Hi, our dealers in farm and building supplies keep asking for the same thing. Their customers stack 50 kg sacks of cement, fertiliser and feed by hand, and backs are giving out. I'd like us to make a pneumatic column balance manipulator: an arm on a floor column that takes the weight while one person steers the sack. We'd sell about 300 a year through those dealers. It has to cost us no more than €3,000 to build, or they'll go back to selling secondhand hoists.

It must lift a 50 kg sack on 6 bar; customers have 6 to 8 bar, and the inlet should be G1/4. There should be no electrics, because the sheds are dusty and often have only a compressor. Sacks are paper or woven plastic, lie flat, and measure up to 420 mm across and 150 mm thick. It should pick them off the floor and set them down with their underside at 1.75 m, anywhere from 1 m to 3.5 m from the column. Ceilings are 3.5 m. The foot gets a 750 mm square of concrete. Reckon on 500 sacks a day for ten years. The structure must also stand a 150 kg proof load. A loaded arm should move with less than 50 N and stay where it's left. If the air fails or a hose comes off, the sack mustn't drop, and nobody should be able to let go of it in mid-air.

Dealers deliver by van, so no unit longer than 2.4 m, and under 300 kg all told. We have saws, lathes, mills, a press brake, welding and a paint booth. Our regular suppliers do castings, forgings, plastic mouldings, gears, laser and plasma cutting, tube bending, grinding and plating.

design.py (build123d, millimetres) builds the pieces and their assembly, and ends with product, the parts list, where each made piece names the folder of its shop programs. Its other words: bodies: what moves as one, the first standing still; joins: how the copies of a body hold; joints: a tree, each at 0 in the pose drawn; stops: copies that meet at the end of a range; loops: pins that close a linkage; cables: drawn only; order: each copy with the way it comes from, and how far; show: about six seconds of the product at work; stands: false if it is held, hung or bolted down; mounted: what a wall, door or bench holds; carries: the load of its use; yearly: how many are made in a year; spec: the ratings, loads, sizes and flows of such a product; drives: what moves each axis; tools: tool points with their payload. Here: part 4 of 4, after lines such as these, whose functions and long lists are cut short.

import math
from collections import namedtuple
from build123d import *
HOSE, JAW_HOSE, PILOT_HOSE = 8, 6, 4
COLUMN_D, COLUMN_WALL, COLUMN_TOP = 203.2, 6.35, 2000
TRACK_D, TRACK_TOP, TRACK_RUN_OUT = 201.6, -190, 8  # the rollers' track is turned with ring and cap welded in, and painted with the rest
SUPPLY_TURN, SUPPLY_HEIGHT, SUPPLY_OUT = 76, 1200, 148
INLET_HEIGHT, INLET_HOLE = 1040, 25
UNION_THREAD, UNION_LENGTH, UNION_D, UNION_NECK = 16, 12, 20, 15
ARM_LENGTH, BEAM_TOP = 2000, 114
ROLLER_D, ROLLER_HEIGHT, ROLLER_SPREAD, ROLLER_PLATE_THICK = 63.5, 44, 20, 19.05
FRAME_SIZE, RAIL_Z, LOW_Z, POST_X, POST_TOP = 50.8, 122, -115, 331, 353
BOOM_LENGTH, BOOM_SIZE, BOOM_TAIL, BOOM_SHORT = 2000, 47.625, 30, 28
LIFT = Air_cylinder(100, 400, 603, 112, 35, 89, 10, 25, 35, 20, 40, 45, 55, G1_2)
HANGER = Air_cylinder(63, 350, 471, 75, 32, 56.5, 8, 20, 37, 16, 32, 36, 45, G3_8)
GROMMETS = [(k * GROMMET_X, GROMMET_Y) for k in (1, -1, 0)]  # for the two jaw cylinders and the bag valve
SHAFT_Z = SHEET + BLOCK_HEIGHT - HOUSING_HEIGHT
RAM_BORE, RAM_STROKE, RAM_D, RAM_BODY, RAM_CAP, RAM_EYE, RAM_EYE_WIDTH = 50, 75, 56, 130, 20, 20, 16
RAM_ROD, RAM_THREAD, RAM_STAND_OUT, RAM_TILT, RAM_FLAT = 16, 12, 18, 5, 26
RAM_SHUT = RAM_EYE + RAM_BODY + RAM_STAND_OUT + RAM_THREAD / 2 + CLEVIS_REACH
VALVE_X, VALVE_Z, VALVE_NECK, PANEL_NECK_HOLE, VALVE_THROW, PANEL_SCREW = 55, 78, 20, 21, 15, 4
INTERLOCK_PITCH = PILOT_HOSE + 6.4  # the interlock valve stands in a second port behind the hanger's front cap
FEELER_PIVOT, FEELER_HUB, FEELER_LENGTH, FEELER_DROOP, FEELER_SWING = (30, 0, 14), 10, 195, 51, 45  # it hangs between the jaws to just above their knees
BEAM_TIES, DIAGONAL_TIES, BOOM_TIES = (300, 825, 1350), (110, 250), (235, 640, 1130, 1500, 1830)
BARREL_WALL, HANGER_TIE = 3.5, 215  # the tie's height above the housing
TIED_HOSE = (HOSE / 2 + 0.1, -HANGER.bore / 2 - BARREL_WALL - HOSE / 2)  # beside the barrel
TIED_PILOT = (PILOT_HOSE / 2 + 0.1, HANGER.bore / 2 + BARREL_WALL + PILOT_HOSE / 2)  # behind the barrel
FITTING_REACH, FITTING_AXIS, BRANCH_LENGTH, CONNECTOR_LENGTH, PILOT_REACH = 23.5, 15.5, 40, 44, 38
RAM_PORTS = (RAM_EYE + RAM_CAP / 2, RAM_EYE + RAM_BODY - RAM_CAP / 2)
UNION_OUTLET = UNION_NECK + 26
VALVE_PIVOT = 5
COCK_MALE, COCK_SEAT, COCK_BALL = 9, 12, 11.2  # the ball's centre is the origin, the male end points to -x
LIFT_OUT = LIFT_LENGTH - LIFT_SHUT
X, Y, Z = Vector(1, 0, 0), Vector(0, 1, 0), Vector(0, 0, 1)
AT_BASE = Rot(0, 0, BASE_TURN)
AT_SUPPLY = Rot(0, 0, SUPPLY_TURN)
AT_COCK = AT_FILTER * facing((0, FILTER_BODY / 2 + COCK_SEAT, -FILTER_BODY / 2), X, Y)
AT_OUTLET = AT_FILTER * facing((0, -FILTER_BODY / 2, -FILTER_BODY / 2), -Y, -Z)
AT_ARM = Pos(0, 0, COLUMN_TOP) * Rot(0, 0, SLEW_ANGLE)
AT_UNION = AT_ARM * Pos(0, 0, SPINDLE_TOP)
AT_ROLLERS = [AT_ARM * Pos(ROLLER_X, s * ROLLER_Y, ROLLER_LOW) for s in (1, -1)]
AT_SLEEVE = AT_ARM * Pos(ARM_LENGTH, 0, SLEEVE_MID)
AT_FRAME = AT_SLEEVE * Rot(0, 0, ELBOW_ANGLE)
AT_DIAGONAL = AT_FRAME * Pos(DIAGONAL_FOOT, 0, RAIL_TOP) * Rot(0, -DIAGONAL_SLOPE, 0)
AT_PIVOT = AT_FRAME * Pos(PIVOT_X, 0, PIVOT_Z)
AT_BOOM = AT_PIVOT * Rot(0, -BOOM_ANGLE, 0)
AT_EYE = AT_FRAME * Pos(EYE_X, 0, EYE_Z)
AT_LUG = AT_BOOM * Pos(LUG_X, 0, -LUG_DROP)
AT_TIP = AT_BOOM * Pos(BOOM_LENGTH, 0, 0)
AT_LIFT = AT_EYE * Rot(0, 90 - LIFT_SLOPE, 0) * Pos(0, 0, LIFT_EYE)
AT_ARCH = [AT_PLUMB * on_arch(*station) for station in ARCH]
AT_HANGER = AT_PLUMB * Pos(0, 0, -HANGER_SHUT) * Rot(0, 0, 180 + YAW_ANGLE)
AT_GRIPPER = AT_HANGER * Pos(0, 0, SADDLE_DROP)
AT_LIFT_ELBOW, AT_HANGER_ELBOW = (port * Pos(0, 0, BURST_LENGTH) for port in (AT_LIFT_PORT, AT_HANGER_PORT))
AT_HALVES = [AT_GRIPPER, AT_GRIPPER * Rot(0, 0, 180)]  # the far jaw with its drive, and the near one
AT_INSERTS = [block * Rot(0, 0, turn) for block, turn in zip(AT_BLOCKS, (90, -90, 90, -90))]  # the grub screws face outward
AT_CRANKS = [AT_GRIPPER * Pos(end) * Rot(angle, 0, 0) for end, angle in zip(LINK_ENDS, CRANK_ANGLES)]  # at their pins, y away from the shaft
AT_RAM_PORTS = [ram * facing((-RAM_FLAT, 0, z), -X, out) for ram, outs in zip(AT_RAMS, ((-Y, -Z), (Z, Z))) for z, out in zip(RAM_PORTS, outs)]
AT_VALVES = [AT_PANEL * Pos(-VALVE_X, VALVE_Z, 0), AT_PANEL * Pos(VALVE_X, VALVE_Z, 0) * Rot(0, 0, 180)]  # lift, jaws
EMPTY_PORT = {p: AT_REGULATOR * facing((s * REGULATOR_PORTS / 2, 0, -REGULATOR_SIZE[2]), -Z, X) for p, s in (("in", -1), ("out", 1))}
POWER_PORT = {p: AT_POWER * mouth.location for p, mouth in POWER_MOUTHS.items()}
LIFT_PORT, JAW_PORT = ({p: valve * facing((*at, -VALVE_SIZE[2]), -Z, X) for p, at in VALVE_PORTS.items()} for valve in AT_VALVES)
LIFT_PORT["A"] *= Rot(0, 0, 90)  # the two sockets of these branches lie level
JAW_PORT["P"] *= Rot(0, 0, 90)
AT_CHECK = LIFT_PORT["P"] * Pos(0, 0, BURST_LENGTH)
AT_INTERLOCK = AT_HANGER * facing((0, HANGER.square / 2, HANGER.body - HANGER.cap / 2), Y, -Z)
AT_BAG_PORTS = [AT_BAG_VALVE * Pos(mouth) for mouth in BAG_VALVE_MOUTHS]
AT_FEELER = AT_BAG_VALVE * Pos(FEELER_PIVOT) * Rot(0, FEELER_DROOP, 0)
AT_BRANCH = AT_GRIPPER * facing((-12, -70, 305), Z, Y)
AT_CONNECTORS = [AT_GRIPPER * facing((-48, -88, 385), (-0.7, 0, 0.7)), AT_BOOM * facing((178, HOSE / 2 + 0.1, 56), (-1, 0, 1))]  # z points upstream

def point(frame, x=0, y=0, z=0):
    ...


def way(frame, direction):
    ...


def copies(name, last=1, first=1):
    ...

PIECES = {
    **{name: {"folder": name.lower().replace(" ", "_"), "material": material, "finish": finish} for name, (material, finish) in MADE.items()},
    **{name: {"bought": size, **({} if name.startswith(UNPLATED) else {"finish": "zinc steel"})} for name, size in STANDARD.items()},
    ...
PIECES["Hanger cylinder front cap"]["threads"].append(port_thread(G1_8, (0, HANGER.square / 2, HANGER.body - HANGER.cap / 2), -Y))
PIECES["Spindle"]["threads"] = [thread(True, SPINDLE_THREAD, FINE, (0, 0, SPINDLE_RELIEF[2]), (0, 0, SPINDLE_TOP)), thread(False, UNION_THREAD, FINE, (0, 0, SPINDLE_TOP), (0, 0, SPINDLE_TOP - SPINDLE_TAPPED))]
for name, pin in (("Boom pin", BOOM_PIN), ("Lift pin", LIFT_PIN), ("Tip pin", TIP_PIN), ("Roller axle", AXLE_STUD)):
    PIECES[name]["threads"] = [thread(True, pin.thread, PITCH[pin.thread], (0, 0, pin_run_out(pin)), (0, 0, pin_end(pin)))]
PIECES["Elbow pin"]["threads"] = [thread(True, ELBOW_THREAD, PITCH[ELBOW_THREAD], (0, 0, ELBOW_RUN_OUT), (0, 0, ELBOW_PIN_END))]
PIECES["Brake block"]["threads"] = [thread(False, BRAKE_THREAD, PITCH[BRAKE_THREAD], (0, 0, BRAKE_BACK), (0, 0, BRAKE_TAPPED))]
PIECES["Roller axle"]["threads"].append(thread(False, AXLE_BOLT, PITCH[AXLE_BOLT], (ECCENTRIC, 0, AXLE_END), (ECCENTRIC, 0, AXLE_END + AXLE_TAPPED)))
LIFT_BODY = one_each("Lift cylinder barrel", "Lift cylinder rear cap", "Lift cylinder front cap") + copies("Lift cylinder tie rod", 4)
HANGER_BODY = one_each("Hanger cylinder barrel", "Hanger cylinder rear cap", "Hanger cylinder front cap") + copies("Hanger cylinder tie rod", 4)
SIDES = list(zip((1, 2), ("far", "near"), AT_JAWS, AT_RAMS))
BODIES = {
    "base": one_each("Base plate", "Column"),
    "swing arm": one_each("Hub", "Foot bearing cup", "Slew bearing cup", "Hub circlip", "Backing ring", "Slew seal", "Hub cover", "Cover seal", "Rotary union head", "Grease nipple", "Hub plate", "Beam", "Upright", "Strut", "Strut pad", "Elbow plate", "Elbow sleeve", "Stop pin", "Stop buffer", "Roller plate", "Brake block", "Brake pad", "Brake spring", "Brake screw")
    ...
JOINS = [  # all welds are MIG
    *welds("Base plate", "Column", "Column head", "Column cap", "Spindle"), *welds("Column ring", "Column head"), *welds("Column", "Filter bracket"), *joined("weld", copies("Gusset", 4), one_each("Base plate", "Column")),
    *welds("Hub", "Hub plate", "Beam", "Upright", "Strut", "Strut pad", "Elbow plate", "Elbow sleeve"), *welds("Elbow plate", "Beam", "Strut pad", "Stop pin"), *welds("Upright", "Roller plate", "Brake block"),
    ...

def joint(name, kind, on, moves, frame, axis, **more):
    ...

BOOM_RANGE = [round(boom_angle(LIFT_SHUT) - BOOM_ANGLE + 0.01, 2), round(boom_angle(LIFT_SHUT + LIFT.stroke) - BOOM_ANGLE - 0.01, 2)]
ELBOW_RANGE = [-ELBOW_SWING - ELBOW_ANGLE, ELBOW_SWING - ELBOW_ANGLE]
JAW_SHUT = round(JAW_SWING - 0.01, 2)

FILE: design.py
JOINTS = [
    joint("slew", "hinge", "base", "swing arm", AT_ARM, Z),
    joint("elbow", "hinge", "swing arm", "frame", AT_FRAME, Z, range=ELBOW_RANGE),
    joint("boom", "hinge", "frame", "boom", AT_BOOM, -Y, range=BOOM_RANGE),
    joint("tip", "hinge", "boom", "hanger rod", AT_TIP, -Y, slack=True),  # a ball, which also lets the hanger sway a few degrees sideways
    joint("hanger", "turn-slide", "hanger rod", "gripper", AT_HANGER, -Z, range={"slide": [0, HANGER.stroke], "turn": [-90, 180]}),  # only the hoses end the turn
    joint("lift eye", "hinge", "frame", "lift barrel", AT_EYE, -Y),  # a ball, as is the rod's end
    joint("lift stroke", "slide", "lift barrel", "lift rod", AT_LIFT, Z, range=[-LIFT_OUT, LIFT.stroke - LIFT_OUT]),
    *[j for k, side, jaw, ram in SIDES for j in (
        joint(f"{side} jaw", "hinge", "gripper", f"{side} jaw", jaw, -X, range=[0, JAW_SHUT]),
        joint(f"{side} ram eye", "hinge", "gripper", f"{side} ram barrel", ram, X),
        joint(f"{side} ram stroke", "slide", f"{side} ram barrel", f"{side} ram rod", ram, Z, range=[0, RAM_STROKE]))],
    joint("jaw link", "hinge", "far jaw", "jaw link", AT_CRANKS[0], X),
    *[joint(f"roller {k + 1}", "hinge", "swing arm", f"roller {k + 1}", place, Z) for k, place in enumerate(AT_ROLLERS)],
    *[joint(name, "hinge", "gripper", name, valve * Pos(0, 0, VALVE_PIVOT), Y, range=[-VALVE_THROW, VALVE_THROW], holds_by="hand")  # both spring back to the centre
      for name, valve in zip(("lift lever", "jaw lever"), AT_VALVES)],
    joint("feeler", "hinge", "gripper", "feeler", AT_FEELER, -Y, range=[0, FEELER_SWING], holds_by="load"),  # a bag lifts it against the valve's spring
    joint("shut-off", "hinge", "base", "shut-off handle", AT_COCK, -Z, range=[0, 90], holds_by=["Shut-off handle-1", "Shut-off valve-1"])]


def put(names, frame=Pos(), direction=Z, travel=100):
    return {"put": [names] if isinstance(names, str) else names, "from": way(frame, direction), "travel": travel}


def steered(names, frame, *moves):
    """The moves lead from its place outward."""
    return {"put": [names] if isinstance(names, str) else names, "path": [[round(v * Vector(move).length, 2) for v in way(frame, move)] for move in moves]}


def first(*names):
    return {"put": list(names)}


def group(name, *order):
    return {"group": name, "steps": list(order)}


def jaw_steps(k, side, jaw, ram):
    blocks = [(n, AT_INSERTS[n - 1]) for n in (2 * k - 1, 2 * k)]
    return [
        group(f"{side} jaw", first(f"Jaw-{k}"), put(copies("Jaw rib", 2 * k, 2 * k - 1), jaw, (0, -1, -1), 120), put(f"Jaw shaft-{k}", jaw, -Y, 40), put(f"Jaw lever-{k}", jaw, Z),
              put(copies("Jaw crank", 2 * k, 2 * k - 1), AT_CRANKS[k - 1], Y, 40),
              *[put([f"Pillow block-{n}", f"Pillow block insert-{n}"], place, Z, 50) for n, place in blocks], *[put(f"Grub screw-{n}", place, -Y, 20) for n, place in blocks]),
        group(f"{side} ram", first(f"Jaw cylinder barrel-{k}", f"Jaw cylinder rod-{k}"), put(f"Clevis jam nut-{k}", ram, Z, 40), put(f"Clevis-{k}", ram, Z, 40), put([f"Ram elbow-{k}", f"Ram tee-{k}"], ram, -X, 20))]


def pin_steps(pin, washer, nut, frame):
    return [put(pin, frame, -Y, 120), put(washer, frame, Y, 40), put(nut, frame, Y, 40)]


def ram_pin_steps(n, frame, along=55, across=200):
    return [put(f"Ram pin-{n}", frame, -X, along), put(f"E-clip-{n}", frame, Y, across)]


ORDER = [
    # Weldments, which are painted before anything else goes on
    group("pad", first("Strut pad-1"), put("Stop pin-1", direction=-Z)),
    group("cap", first("Column cap-1"), put("Spindle-1", travel=40)),
    group("head", first("Column head-1"), put("Column ring-1", direction=-Z, travel=120), put("@cap", travel=40)),  # the track is then turned, and the spindle's seats are ground true to it
    group("hub", first("Hub-1"), put("Hub plate-1", AT_ARM, X)),  # hub and sleeve are each bored with their plate on, before they go to the beam
    group("sleeve", first("Elbow sleeve-1"), put("Elbow plate-1", AT_ARM, -X)),
    group("column", first("Column-1"), put("@head", travel=40), put("Base plate-1", direction=-Z),
          *[put(f"Gusset-{k + 1}", AT_BASE * Rot(0, 0, 45 + 90 * k), (1, 0, 1)) for k in range(4)], put("Filter bracket-1", AT_SUPPLY, X)),
    group("swing arm", first("Beam-1"), put("Upright-1", direction=-Z), put("@pad", direction=-Z), put("Strut-1", direction=-Z),
          put("Roller plate-1", direction=-Z), put("Brake block-1", direction=-Z), put("@hub", AT_ARM, -X), put("@sleeve", AT_ARM, X),
          put("Hub circlip-1", travel=60), put("Backing ring-1", travel=60),
          put(["Slew bearing cup-1", "Slew bearing cone-1"], travel=60), put("Slew spacer-1", direction=-Z, travel=80), put(["Foot bearing cup-1", "Foot bearing cone-1"], direction=-Z, travel=50), put("Slew seal-1", direction=-Z, travel=30),
          put("Elbow bush-1", direction=-Z, travel=50), put("Elbow bush-2", travel=50),
          put("Elbow seal-1", direction=-Z, travel=30), put("Elbow seal-2", travel=30), put("Stop buffer-1", direction=-Z, travel=60), put("Grease nipple-1", AT_ARM, -X, 20)),
    group("frame", first("Rail-1"), put("Elbow pin-1", direction=-Z), put("Tube cap-2", AT_FRAME, -X), put("Post-1", AT_FRAME, X), put("Post sleeve-1", AT_FRAME, Y), put("Diagonal-1", AT_FRAME, (-1, 0, 1)), put("Tube cap-1"),
          put("Cylinder cheek-1", AT_FRAME, X), put("Cylinder cheek-2", AT_FRAME, X), put("Pivot cheek-1", AT_FRAME, Y), put("Pivot cheek-2", AT_FRAME, -Y), put("Pin keeper-1", AT_FRAME, -Y)),
    group("lower rail", first("Boss-1"), put("Lower bar-1", AT_FRAME, Y), put("Lower web-1", AT_FRAME, -Y), put("Lower bar-2", AT_FRAME, -Y)),
    group("boom", first("Boom-1"), put("Boom sleeve-1", AT_BOOM, Y), put("Rod lug-1", AT_BOOM, -Z), put("Rod lug-2", AT_BOOM, -Z), put("Tip cheek-1", AT_BOOM, Y), put("Tip cheek-2", AT_BOOM, -Y),
          put("Boom bush-1", AT_BOOM, Y, 40), put("Boom bush-2", AT_BOOM, -Y, 40)),
    # Each valve gets its fittings on the bench; the bodies of the branches swivel on their studs, and they go in first
    group("lift valve", first("Lift valve-1", "Lift valve lever-1"), *[put(names, AT_GRIPPER, Y, 40) for names in ("Supply branch-3", "Feed throttle-1", "Check valve-1", "Lowering throttle-1")]),
    group("jaw valve", first("Jaw valve-1", "Jaw valve lever-1"), *[put(names, AT_GRIPPER, Y, 40) for names in ("Supply branch-2", copies("Silencer", 2), copies("Pilot fitting", 2))]),
    group("power valve", first("Jaw power valve-1"), *[put(names, AT_GRIPPER, Y, 60) for names in ("Supply branch-1", copies("Jaw branch", 2), copies("Jaw throttle", 2))],
          put("Pilot elbow-1", AT_GRIPPER, X, 20), put("Pilot elbow-2", AT_GRIPPER, -X, 20)),
    group("regulator", first("Empty regulator-1"), put(copies("Straight fitting", 2), AT_GRIPPER, Y, 30)),
    group("bag valve", first("Bag valve-1", "Bag valve feeler-1"), put("Bag valve silencer-1", travel=20), put("Bag valve elbow-1", travel=20)),
    group("handle", first("Handle-1"), put("Crossbar-1", direction=-Z, travel=120), put(copies("Handle stay", 2), AT_GRIPPER, Y), put("Handle tab-1", AT_GRIPPER, -X), put("Handle tab-2", AT_GRIPPER, X),
          put("Valve plate-1", AT_GRIPPER, Y), put(copies("Handle plug", 2), direction=-Z, travel=20), put(copies("Handle plug", 4, 3), AT_GRIPPER, Y, 20),
          *[put(f"@{name}", AT_GRIPPER, Y) for name in ("jaw valve", "lift valve", "regulator")], put(copies("Panel screw", 8), AT_GRIPPER, -Y, 30),
          put("@power valve", AT_GRIPPER, Y, 120), put(copies("Panel screw", 10, 9), travel=30)),
    # Units, on the bench
    *[group(f"roller {k}", first(f"Roller-{k}"), *[put([f"Roller bearing {part} ring-{n}" for part in ("inner", "outer")], direction=-Z, travel=50) for n in (2 * k, 2 * k - 1)],
            put(f"Roller axle-{k}", direction=-Z, travel=60), put(f"Roller washer-{k}", travel=20), put(f"Roller bolt-{k}", travel=30)) for k in (1, 2)],
    group("cover", first("Hub cover-1"), put("Cover seal-1", travel=20)),
    group("filter", first("Filter regulator-1"), put(["Shut-off valve-1", "Shut-off handle-1"], AT_SUPPLY, Y, 30), put("Outlet elbow-1", AT_SUPPLY, -Y, 30), put("Gauge-1", AT_SUPPLY, X, 30)),
    group("lift cylinder", first(*LIFT_BODY, "Lift cylinder rod-1", "Lift cylinder eye ball-1"), put("Lift jam nut-1", AT_LIFT, Z, 60), put(["Lift rod end-1", "Lift rod end ball-1"], AT_LIFT, Z, 60),
          put(["Lift burst valve-1", "Raising throttle-1"], AT_LIFT, -Y, 30), put("Lift bleed valve-1", AT_LIFT, -Y, 30)),
    *[step for side in SIDES for step in jaw_steps(*side)],
    group("gripper", first("Hood-1"), put("Saddle-1", direction=-Z), *[put(f"Saddle end-{k}", half, -Y, 30) for k, half in enumerate(AT_HALVES, 1)],
          *[put(f"Ram rib-{n + 1}", AT_HALVES[n // 2], (0, 1, -2), 120) for n in range(4)], put("Right wall-1", AT_GRIPPER, X), put("Left wall-1", AT_GRIPPER, -X),
          put(copies("Hood grommet", len(GROMMETS)), travel=20), put([*HANGER_BODY, "Hanger cylinder rod-1"], travel=80), put(copies("Hanger lock washer", 4), direction=-Z, travel=20), put(copies("Hanger screw", 4), direction=-Z, travel=40),
          steered("Hanger breather-1", AT_GRIPPER, Y * -45, Z * -200), put("Hanger burst valve-1", AT_GRIPPER, -Y, 30), put("Hanger elbow-1", AT_GRIPPER, -Y, 30), put("Interlock valve-1", AT_GRIPPER, Y, 30),
          put("Hanger jam nut-1", travel=50), put(["Hanger rod end-1", "Hanger rod end ball-1"], travel=50),
          put("@handle", AT_GRIPPER, -Y, 200), *[put(copies(name, last, last - 1), AT_GRIPPER, side, 40) for name in ("Tab washer", "Tab screw") for last, side in ((2, X), (4, -X))],
          steered(copies("Lock nut M8", 10, 9), AT_GRIPPER, X * -55, Z * -160), steered(copies("Lock nut M8", 12, 11), AT_GRIPPER, X * 55, Z * -160),
          *[step for k, side, jaw, ram in SIDES for step in (put(f"@{side} ram", direction=-Z, travel=200), *ram_pin_steps(2 * k - 1, ram))],
          *[step for k, side, jaw, ram in SIDES for step in (
              put(f"@{side} jaw", jaw, Y, 200), steered([f"Bolt M8-{4 * k - 3}", f"Bolt M8-{4 * k - 1}"], jaw, Z * 45, Y * 160),
              steered(f"Bolt M8-{4 * k - 2}", jaw, Z * 28, X * -50, Z * -180), steered(f"Bolt M8-{4 * k}", jaw, Z * 28, X * 50, Z * -180),
              put(copies("Lock nut M8", 4 * k, 4 * k - 3), direction=-Z, travel=15), *ram_pin_steps(2 * k, ram))],
          put("Jaw link-1", AT_GRIPPER, (0, -0.3, -1), 250), *[step for k, crank in enumerate(AT_CRANKS) for step in ram_pin_steps(k + 5, crank, 35, 35)],
          steered("@bag valve", AT_GRIPPER, X * 45, Z * -260), put(copies("Panel screw", 12, 11), direction=-Z, travel=30)),
    # On site
    first(*copies("Anchor", 4)), put("@column"), put(copies("Anchor washer", 4), travel=60), put(copies("Anchor nut", 4), travel=60),
    put("Column grommet-1", AT_SUPPLY, X, 20), put("@filter", direction=-Z, travel=70), put("Filter nut-1", travel=60),
    # Arm and frame are lowered in a sling; the slew's cones slide onto their seats, and the nut clamps them
    put("@swing arm", travel=480), put("Slew nut-1", travel=40),
    put("@cover", travel=20), put(copies("Cover screw", 3), travel=20), put(["Rotary union stem-1", "Rotary union head-1"], travel=40),
    put("@roller 1", travel=60), put("@roller 2", travel=60), put(copies("Axle washer", 2), direction=-Z, travel=40), put(copies("Axle nut", 2), direction=-Z, travel=40),
    put("Brake pad-1", AT_ARM, X, 80), put("Brake spring-1", AT_ARM, X, 80), put("Brake screw-1", AT_ARM, X, 40),
    put("@frame", travel=300), put("@lower rail", direction=-Z, travel=130), put("Elbow washer-1", direction=-Z, travel=40), put("Elbow nut-1", direction=-Z, travel=40),
    put("Washer M12-3", AT_FRAME, Y, 30), put("Bar bolt-1", AT_FRAME, Y), put("Washer M12-1", AT_FRAME, -Y, 30), put("Lock nut M12-1", AT_FRAME, -Y, 30),
    put("@boom", AT_BOOM, X), *pin_steps("Boom pin-1", "Pin washer-1", "Pin nut-1", AT_PIVOT), put("Grease nipple-2", AT_PIVOT, -Y, 20),
    {**steered("@lift cylinder", AT_FRAME, X * 60, Z * -200), "turn": {"at": point(AT_EYE), "axis": way(AT_EYE, Y), "angle": 8}},
    put(copies("Shim", 2), AT_EYE, -Z, 45), *pin_steps("Lift pin-1", "Pin washer-2", "Pin nut-2", AT_EYE), put(copies("Shim", 4, 3), AT_LUG, -Z, 45), *pin_steps("Lift pin-2", "Pin washer-3", "Pin nut-3", AT_LUG),
    put("@gripper", direction=-Z), put(copies("Tip spacer", 2), AT_TIP, X, 50), *pin_steps("Tip pin-1", "Washer M12-2", "Lock nut M12-2", AT_TIP),
    put("Lift branch-1", AT_GRIPPER, -Y), put("Hose connector-1", AT_GRIPPER, -Y), put("Hose connector-2"),
    *[{"put": copies(name, len(places)), "in_place": "tied"} for name, places in (("Beam tie", BEAM_TIES), ("Frame tie", DIAGONAL_TIES), ("Boom tie", BOOM_TIES))],
    {"put": [*copies("Arch tie", 3), "Hanger tie-1"], "in_place": "tied"}]


def via(body, frame, at, direction):
    return [body, point(frame, *at), way(frame, direction)]


def leaves(body, frame, at, direction):
    """A hose's first points: inside its socket, and at the socket's mouth."""
    return [via(body, frame, Vector(at) - Vector(direction) * 12, direction), via(body, frame, at, direction)]


def enters(body, frame, at, direction):
    """A hose's last points; direction is the way that the socket faces."""
    return [via(body, frame, at, -Vector(direction)), via(body, frame, Vector(at) - Vector(direction) * 12, -Vector(direction))]


def backward(run):
    return [[body, at, [-v for v in direction]] for body, at, direction in run[::-1]]


def along_boom(y):
    return [via("boom", AT_BOOM, (x, y, (BOOM_SIZE + HOSE) / 2 + 0.1), X) for x in BOOM_TIES]


def arch(side):
    """From the boom's tip down to the hanger, with slack for its stroke."""
    return [via(body, place, (side * (HOSE / 2 + 0.1), 0, 0), Z) for body, place in zip(("boom", "hanger rod", "hanger rod", "hanger rod", "gripper"), AT_ARCH)]


def hose(d, colour, *run):
    return {"d": d, "finish": f"{colour} plastic", "through": list(run)}


def branch_mouth(hose_d, side):
    return 0, side * (hose_d + 6.4) / 2, BRANCH_LENGTH


def socket(port, hose_d=0, side=0):
    """Of a straight fitting, or one of a branch's two."""
    return port, branch_mouth(hose_d, side) if side else STRAIGHT_MOUTH, Z


def on_gripper(*between):
    return [via("gripper", AT_GRIPPER, *p) for p in between]


def panel_hose(d, colour, start, end, *between):
    return hose(d, colour, *leaves("gripper", *start), *on_gripper(*between), *enters("gripper", *end))


def through_grommet(k, aside=0):
    x, y = GROMMETS[k]
    return [((x + aside, y, z), -Z) for z in (4, -7)]


def jaw_hose(colour, start, ram, end, above, inside=()):
    """From a branch, through a grommet, to a jaw cylinder's rear (0) or front (1) port."""
    return hose(JAW_HOSE, colour, *leaves("gripper", *start), *on_gripper(*above, *through_grommet(ram, (3.3, -3.3)[end]), *inside), *enters(f"{SIDES[ram][1]} ram barrel", *elbow(AT_RAM_PORTS[2 * ram + end])))


def ram_pilot(k, side, jaw, ram):
    """From the tee in a jaw cylinder's front port to the check valve in its rear port."""
    body, bend = f"{side} ram barrel", 5 * PILOT_HOSE
    between = [via(body, ram, (-RAM_FLAT - PILOT_REACH - bend, 0, z), -Z) for z in (RAM_PORTS[1] - bend, RAM_PORTS[0] + bend)]
    return hose(PILOT_HOSE, BLACK, *leaves(body, AT_RAM_PORTS[2 * k - 1], (0, 0, PILOT_REACH), Z), *between, *enters(body, AT_RAM_PORTS[2 * k - 2], (0, 0, PILOT_REACH), Z))


def elbow(place, y=0):
    return place, (FITTING_REACH, y, FITTING_AXIS), X


def connector(k, end):
    """Its upstream (1) or downstream (-1) socket."""
    return AT_CONNECTORS[k], (0, 0, end * CONNECTOR_LENGTH / 2), end * Z


def tied(side, at=TIED_HOSE):
    return [((side * at[0], at[1], HANGER_TIE + z), -Z) for z in (5, -5)]


def interlock_hose(side, end, *between):
    """Down the back of the hanger's barrel, and round it."""
    beside = ((side * TIED_PILOT[0], TIED_PILOT[1] + 0.5, HANGER_TIE + 80), -Z)
    return panel_hose(PILOT_HOSE, BLACK, elbow(AT_INTERLOCK, -side * INTERLOCK_PITCH / 2), end, beside, *tied(side, TIED_PILOT), *between)


ORANGE, BLUE, BLACK = "#f06a28", "#2846c8", "black"
ELBOW_MOUTH, STRAIGHT_MOUTH = (FITTING_REACH, 0, FITTING_AXIS), (0, 0, FITTING_REACH)
# Air is the only supply: 6 to 8 bar at the shut-off valve's G1/4 inlet. There are no motors, wires or boards.
# Main line, orange 8: shut-off valve, filter regulator, up the column and the spindle, rotary union, along arm and boom, power valve P, jaw valve P, check valve, feed throttle, lift valve P.
# Pilot lines, black 4: jaw valve A to the power valve's "shut"; jaw valve B through the interlock valve to its "open". The lever springs back and vents both, so no command is stored.
# Jaw lines, 6: power valve A to both cylinders' rear ports (shut, orange), B to both front ports (open, blue). Throttles in its exhausts set 0.7 s.
#   A check valve in each rear port keeps the grip if a hose comes off or the supply fails; only pressure at that cylinder's front port opens it.
# Lift line, blue 8: lift valve A (up, hold, down) to the branch; from there to the hanger's rod side, and back along the boom to the lift cylinder.
#   It is PU 8 x 5.5: a narrower bore would choke a leak at the gripper below the flow that shuts the lift cylinder's burst valve.
# Lifting: the air is metered in, so the line takes only the pressure that the load asks. The empty gripper needs 1.7 bar at the lower stop and 2.2 at the top, with 50 kg 3.8 and 5.1; the hanger draws that bag in at 2.8.
#   Feed throttle (0.5 l/s per bar) and raising throttle (0.8) give up to 0.4 m/s with the bag and 0.8 empty; the hanger's breather is throttled to 250 mm/s, the lift valve's exhaust to 12 deg/s.
# Bag sensing: the lift line also leads through the empty regulator to the bag valve, which is open to the air until a bag lifts its feeler. Without a bag the line blows off at 2.7 bar, whatever the jaws do.
# Load loss: the same path vents the line when a bag tears out; the rush shuts the hanger's burst valve, and the lift cylinder's rod side cushions the boom.
#   The gripper still jumps 0.3 to 0.7 m, at up to 2.1 m/s, since the cylinder has no rod lock.
# Interlock: its valve feels the hanger's own chamber, behind the burst valve, and passes "open" only below 1.5 bar. So jaws with a bag of 20 kg or more open only when it is set down, and empty ones when set down or with the boom on its lower stop.
# Stop: the lift lever springs back to hold, which shuts the lift line, and the check valve keeps it from emptying into a failed supply.
#   A burst valve in each lifting port shuts if a hose comes off, and its bypass lets the load sink at 0.1 m/s. "Down", or the button of the lift cylinder's bleed valve, empties both cylinders.
HOSES = [
    hose(HOSE, ORANGE, *leaves("base", AT_OUTLET, ELBOW_MOUTH, X), via("base", AT_SUPPLY, (SUPPLY_OUT + 12, -22, INLET_HEIGHT + 45), (0, 0.3, -1)),
         *[via("base", AT_SUPPLY, (COLUMN_D / 2 + x, 0, INLET_HEIGHT), -X) for x in (8, -15)], via("base", AT_SUPPLY, (0, 0, INLET_HEIGHT + 110), Z),
         via("base", AT_ARM, (0, 0, -60), Z), *enters("base", AT_UNION, (0, 0, -UNION_LENGTH), -Z)),
    hose(HOSE, ORANGE, *leaves("swing arm", AT_UNION, (FITTING_REACH, 0, UNION_OUTLET), X),
         *[via("swing arm", AT_ARM, (x, 0, BEAM_TOP + HOSE / 2 + 0.1), X) for x in BEAM_TIES],
         via("swing arm", AT_SLEEVE, (-510, 42, 60), (1, 0.15, -0.6)), via("swing arm", AT_SLEEVE, (-340, 46, -50), X),  # a bight beside the beam pays out as the elbow turns
         via("swing arm", AT_SLEEVE, (-160, 44, 65), (1, -0.1, 1.1)), via("frame", AT_FRAME, (15, -60, 178), (0.8, 1, 0.35)),
         *[via("frame", AT_DIAGONAL, (x, 0, (FRAME_SIZE + HOSE) / 2 + 0.1), X) for x in DIAGONAL_TIES],
         via("frame", AT_FRAME, (335, 0, 410), (1, 0, 1.3)), via("frame", AT_FRAME, (455, 0, 477), X), *enters("boom", *connector(1, 1))),
    hose(HOSE, ORANGE, *leaves("boom", *connector(1, -1)), *along_boom(HOSE / 2 + 0.1), *arch(1), *enters("gripper", *connector(0, 1))),
    panel_hose(HOSE, BLUE, socket(AT_BRANCH, HOSE, -1), elbow(AT_HANGER_ELBOW)),
    hose(HOSE, BLUE, *leaves("gripper", *socket(AT_BRANCH, HOSE, 1)), *backward([*along_boom(-HOSE / 2 - 0.1), *arch(-1)]),
         via("boom", AT_BOOM, (130, -36, 5), (-0.6, -0.2, -1)), via("frame", AT_FRAME, (478, -125, 140), -Z), *enters("lift barrel", AT_LIFT_ELBOW, ELBOW_MOUTH, X)),
    panel_hose(HOSE, ORANGE, connector(0, -1), socket(POWER_PORT["P"], HOSE, -1), ((-2, -78, 304), (0.2, 0.4, -1)), *tied(1)),
    panel_hose(HOSE, BLUE, (AT_BRANCH, (0, 0, -10), -Z), socket(LIFT_PORT["A"], HOSE, -1), *tied(-1), ((-40, -78, 135), (-0.3, -0.9, -1))),
    # Behind the valve plate and in the housing
    panel_hose(HOSE, ORANGE, socket(POWER_PORT["P"], HOSE, 1), socket(JAW_PORT["P"], HOSE, 1), ((16, -58, 87), (1, 0.4, -0.5)), ((62, -75, 72), (0.6, -1, 0))),
    panel_hose(HOSE, ORANGE, socket(JAW_PORT["P"], HOSE, -1), socket(AT_CHECK), ((14, -122, 85), (-1, 0.6, -0.4)), ((-21, -120, 71), (-1, -0.6, -0.4))),
    panel_hose(HOSE, BLUE, socket(LIFT_PORT["A"], HOSE, 1), socket(EMPTY_PORT["in"]), ((-61, -90, 76), (-0.1, 0.6, -1)), ((-67, -94, 35), (-0.1, -0.9, -1))),
    panel_hose(HOSE, BLACK, socket(EMPTY_PORT["out"]), elbow(AT_BAG_PORTS[0]), ((-28, -135, 36), (0.5, 1, 0.2)), ((-7, -106, 28), (0.7, 0.9, -1)), *through_grommet(2),
               ((-40, -70, -80), (-0.8, 1, -0.8)), ((-54, -35, -115), (-1, 1, -0.8))),
    panel_hose(PILOT_HOSE, BLACK, socket(JAW_PORT["A"]), elbow(POWER_PORT["shut"]), ((71, -144, 95), (0.6, 0, 1))),
    interlock_hose(1, socket(JAW_PORT["B"]), ((-28, 56, 140), (-0.8, -0.1, -1)), ((-45, 0, 85), (0, -1, -0.6)), ((-10, -80, 53), (1, -0.6, 0.1))),
    interlock_hose(-1, elbow(POWER_PORT["open"]), ((-30, 44, 160), (-1, -0.1, -0.9)), ((-60, -10, 125), (-0.3, -1, -0.2))),
    jaw_hose(ORANGE, socket(POWER_PORT["A"], JAW_HOSE, -1), 0, 0, [((0, -80, 110), (1, 0.9, -0.7)), ((50, -82, 61), (0.9, -0.4, -1))]),
    jaw_hose(BLUE, socket(POWER_PORT["B"], JAW_HOSE, -1), 0, 1, [((35, -89, 105), (0.3, 0.5, -1)), ((31, -86, 64), (-0.8, -0.2, -1))]),
    jaw_hose(ORANGE, socket(POWER_PORT["A"], JAW_HOSE, 1), 1, 0, [((-17, -99, 99), (0.9, 0.9, -1))], [((-16, -37, -82), (-1, 0.7, -0.4)), ((-34, 19, -84), Y)]),
    jaw_hose(BLUE, socket(POWER_PORT["B"], JAW_HOSE, 1), 1, 1, [((10, -95, 80), (-1, 0.1, -1)), ((-46, -102, 64), (-1, 0.1, -1))], [((-51, -62, -60), (0.9, 1, -0.5))]),
    *[ram_pilot(*side) for side in SIDES]]


def slewed(angle):
    return {"slew": angle, **{f"roller {k}": round(angle * TRACK_D / ROLLER_D, 1) for k in (1, 2)}}


BAG = point(AT_GRIPPER, 0, 0, SHAFT_Z - 140)
DIP = -BOOM_RANGE[0] - 0.1  # the hanger runs out only once the boom is on its lower stop
product = {
    "name": "Pneumatic column balance manipulator",
    "yearly": 300,
    "pieces": PIECES,
    "bodies": BODIES,
    "joins": JOINS,
    "joints": JOINTS,
    "stops": [{"joint": "elbow", "at": at, "between": [bar, "Stop buffer-1"]} for at, bar in zip(ELBOW_RANGE, ("Lower bar-2", "Lower bar-1"))],
    "loops": [{"between": ["lift rod", "boom"], "at": point(AT_LUG), "axis": way(AT_LUG, Y)},
              {"between": ["jaw link", "near jaw"], "at": point(AT_CRANKS[1]), "axis": way(AT_CRANKS[1], X)},
              *[{"between": [f"{side} ram rod", f"{side} jaw"], "at": point(ram, z=RAM_SHUT), "axis": way(ram, X)} for k, side, jaw, ram in SIDES]],
    "drives": [  # rated at 6 bar and peak at 8, at the worst lever in the range
        {"joint": "boom", "by": ["Lift cylinder barrel-1", "Lift cylinder rod-1"], "rated": 1990, "peak": 2660, "speed": 12},
        {"joint": "hanger.slide", "by": ["Hanger cylinder barrel-1", "Hanger cylinder rod-1"], "rated": 1680, "peak": 2240, "speed": 250},
        {"joint": "far jaw", "by": ["Jaw cylinder barrel-1", "Jaw cylinder rod-1"], "rated": 98, "peak": 130, "speed": 65}],  # the link makes both jaws one axis, to which the near cylinder adds as much again
    "tools": [{"on": "Hood-1", "at": BAG, "payload_kg": 50}],  # one bag, which the lift cylinder raises to the top at 6 bar
    "carries": [{"on": ["Hood-1"], "newtons": 1472}],
    "cables": HOSES,
    "order": ORDER,
    "show": [
        {"move": {"boom": -DIP, "tip": DIP, "elbow": 25, "lift lever": -VALVE_THROW}, "seconds": 3},
        {"move": {"hanger.slide": 180, "feeler": FEELER_SWING / 2}, "seconds": 0.8},
        {"move": {"jaw lever": VALVE_THROW, "lift lever": 0}, "seconds": 0.3},
        {"move": {"far jaw": JAW_SHUT, "jaw lever": 0}, "seconds": 0.8},
        {"move": {"hanger.slide": 0, "lift lever": VALVE_THROW}, "seconds": 0.9},
        {"move": {"boom": -8, "tip": 8, **slewed(70), "elbow": 130, "hanger.turn": 60}, "seconds": 3.5},
        {"move": {"boom": -28, "tip": 28, "lift lever": -VALVE_THROW}, "seconds": 1.7},  # the bag is set on a stack
        {"move": {"jaw lever": -VALVE_THROW, "lift lever": 0}, "seconds": 0.4},  # only with the bag's weight off the hanger does the interlock let the jaws open
        {"move": {"far jaw": 0, "jaw lever": 0}, "seconds": 0.8},
        {"move": {"boom": -22, "tip": 22, "feeler": 0, "lift lever": VALVE_THROW}, "seconds": 0.6},
        {"move": {"boom": 0, "tip": 0, **slewed(0), "elbow": 0, "hanger.turn": 0}, "seconds": 2.3},
        {"move": {"lift lever": 0}, "seconds": 0.3}],
    "stands": False,
    "mounted": ["Base plate-1", *copies("Anchor", 4)],  # the anchors are bonded into a concrete floor, against which their nuts draw; only their ends are drawn
    "spec": {
        "grams": 210000,
        "mates": [["Shut-off valve-1", "G1/4"]],
        "flows": [
            {"of": "air", "bar": 8, "in": point(AT_COCK, COCK_SEAT + COCK_MALE - 2), "out": point(AT_OUTLET, FITTING_REACH - 2, 0, FITTING_AXIS), "open": {"shut-off": 0}, "shut": {"shut-off": 90}, "bore": 5},
            {"of": "air", "bar": 8, "in": point(AT_UNION, z=2 - UNION_LENGTH), "out": point(AT_UNION, FITTING_REACH - 2, 0, UNION_OUTLET), "bore": 5}],
        "work": [  # lifting a bag with the whole supply of 8 bar; gripping at 6
            {"drive": "lift stroke", "by": "fluid", "out": "boom", "travel": 30, "newtons": 1710000, "rated": 6283},
            *[{"drive": f"{side} ram stroke", "by": "fluid", "out": f"{side} jaw", "travel": 45, "newtons": 60000, "rated": 1178} for k, side, *_ in SIDES]]},
}
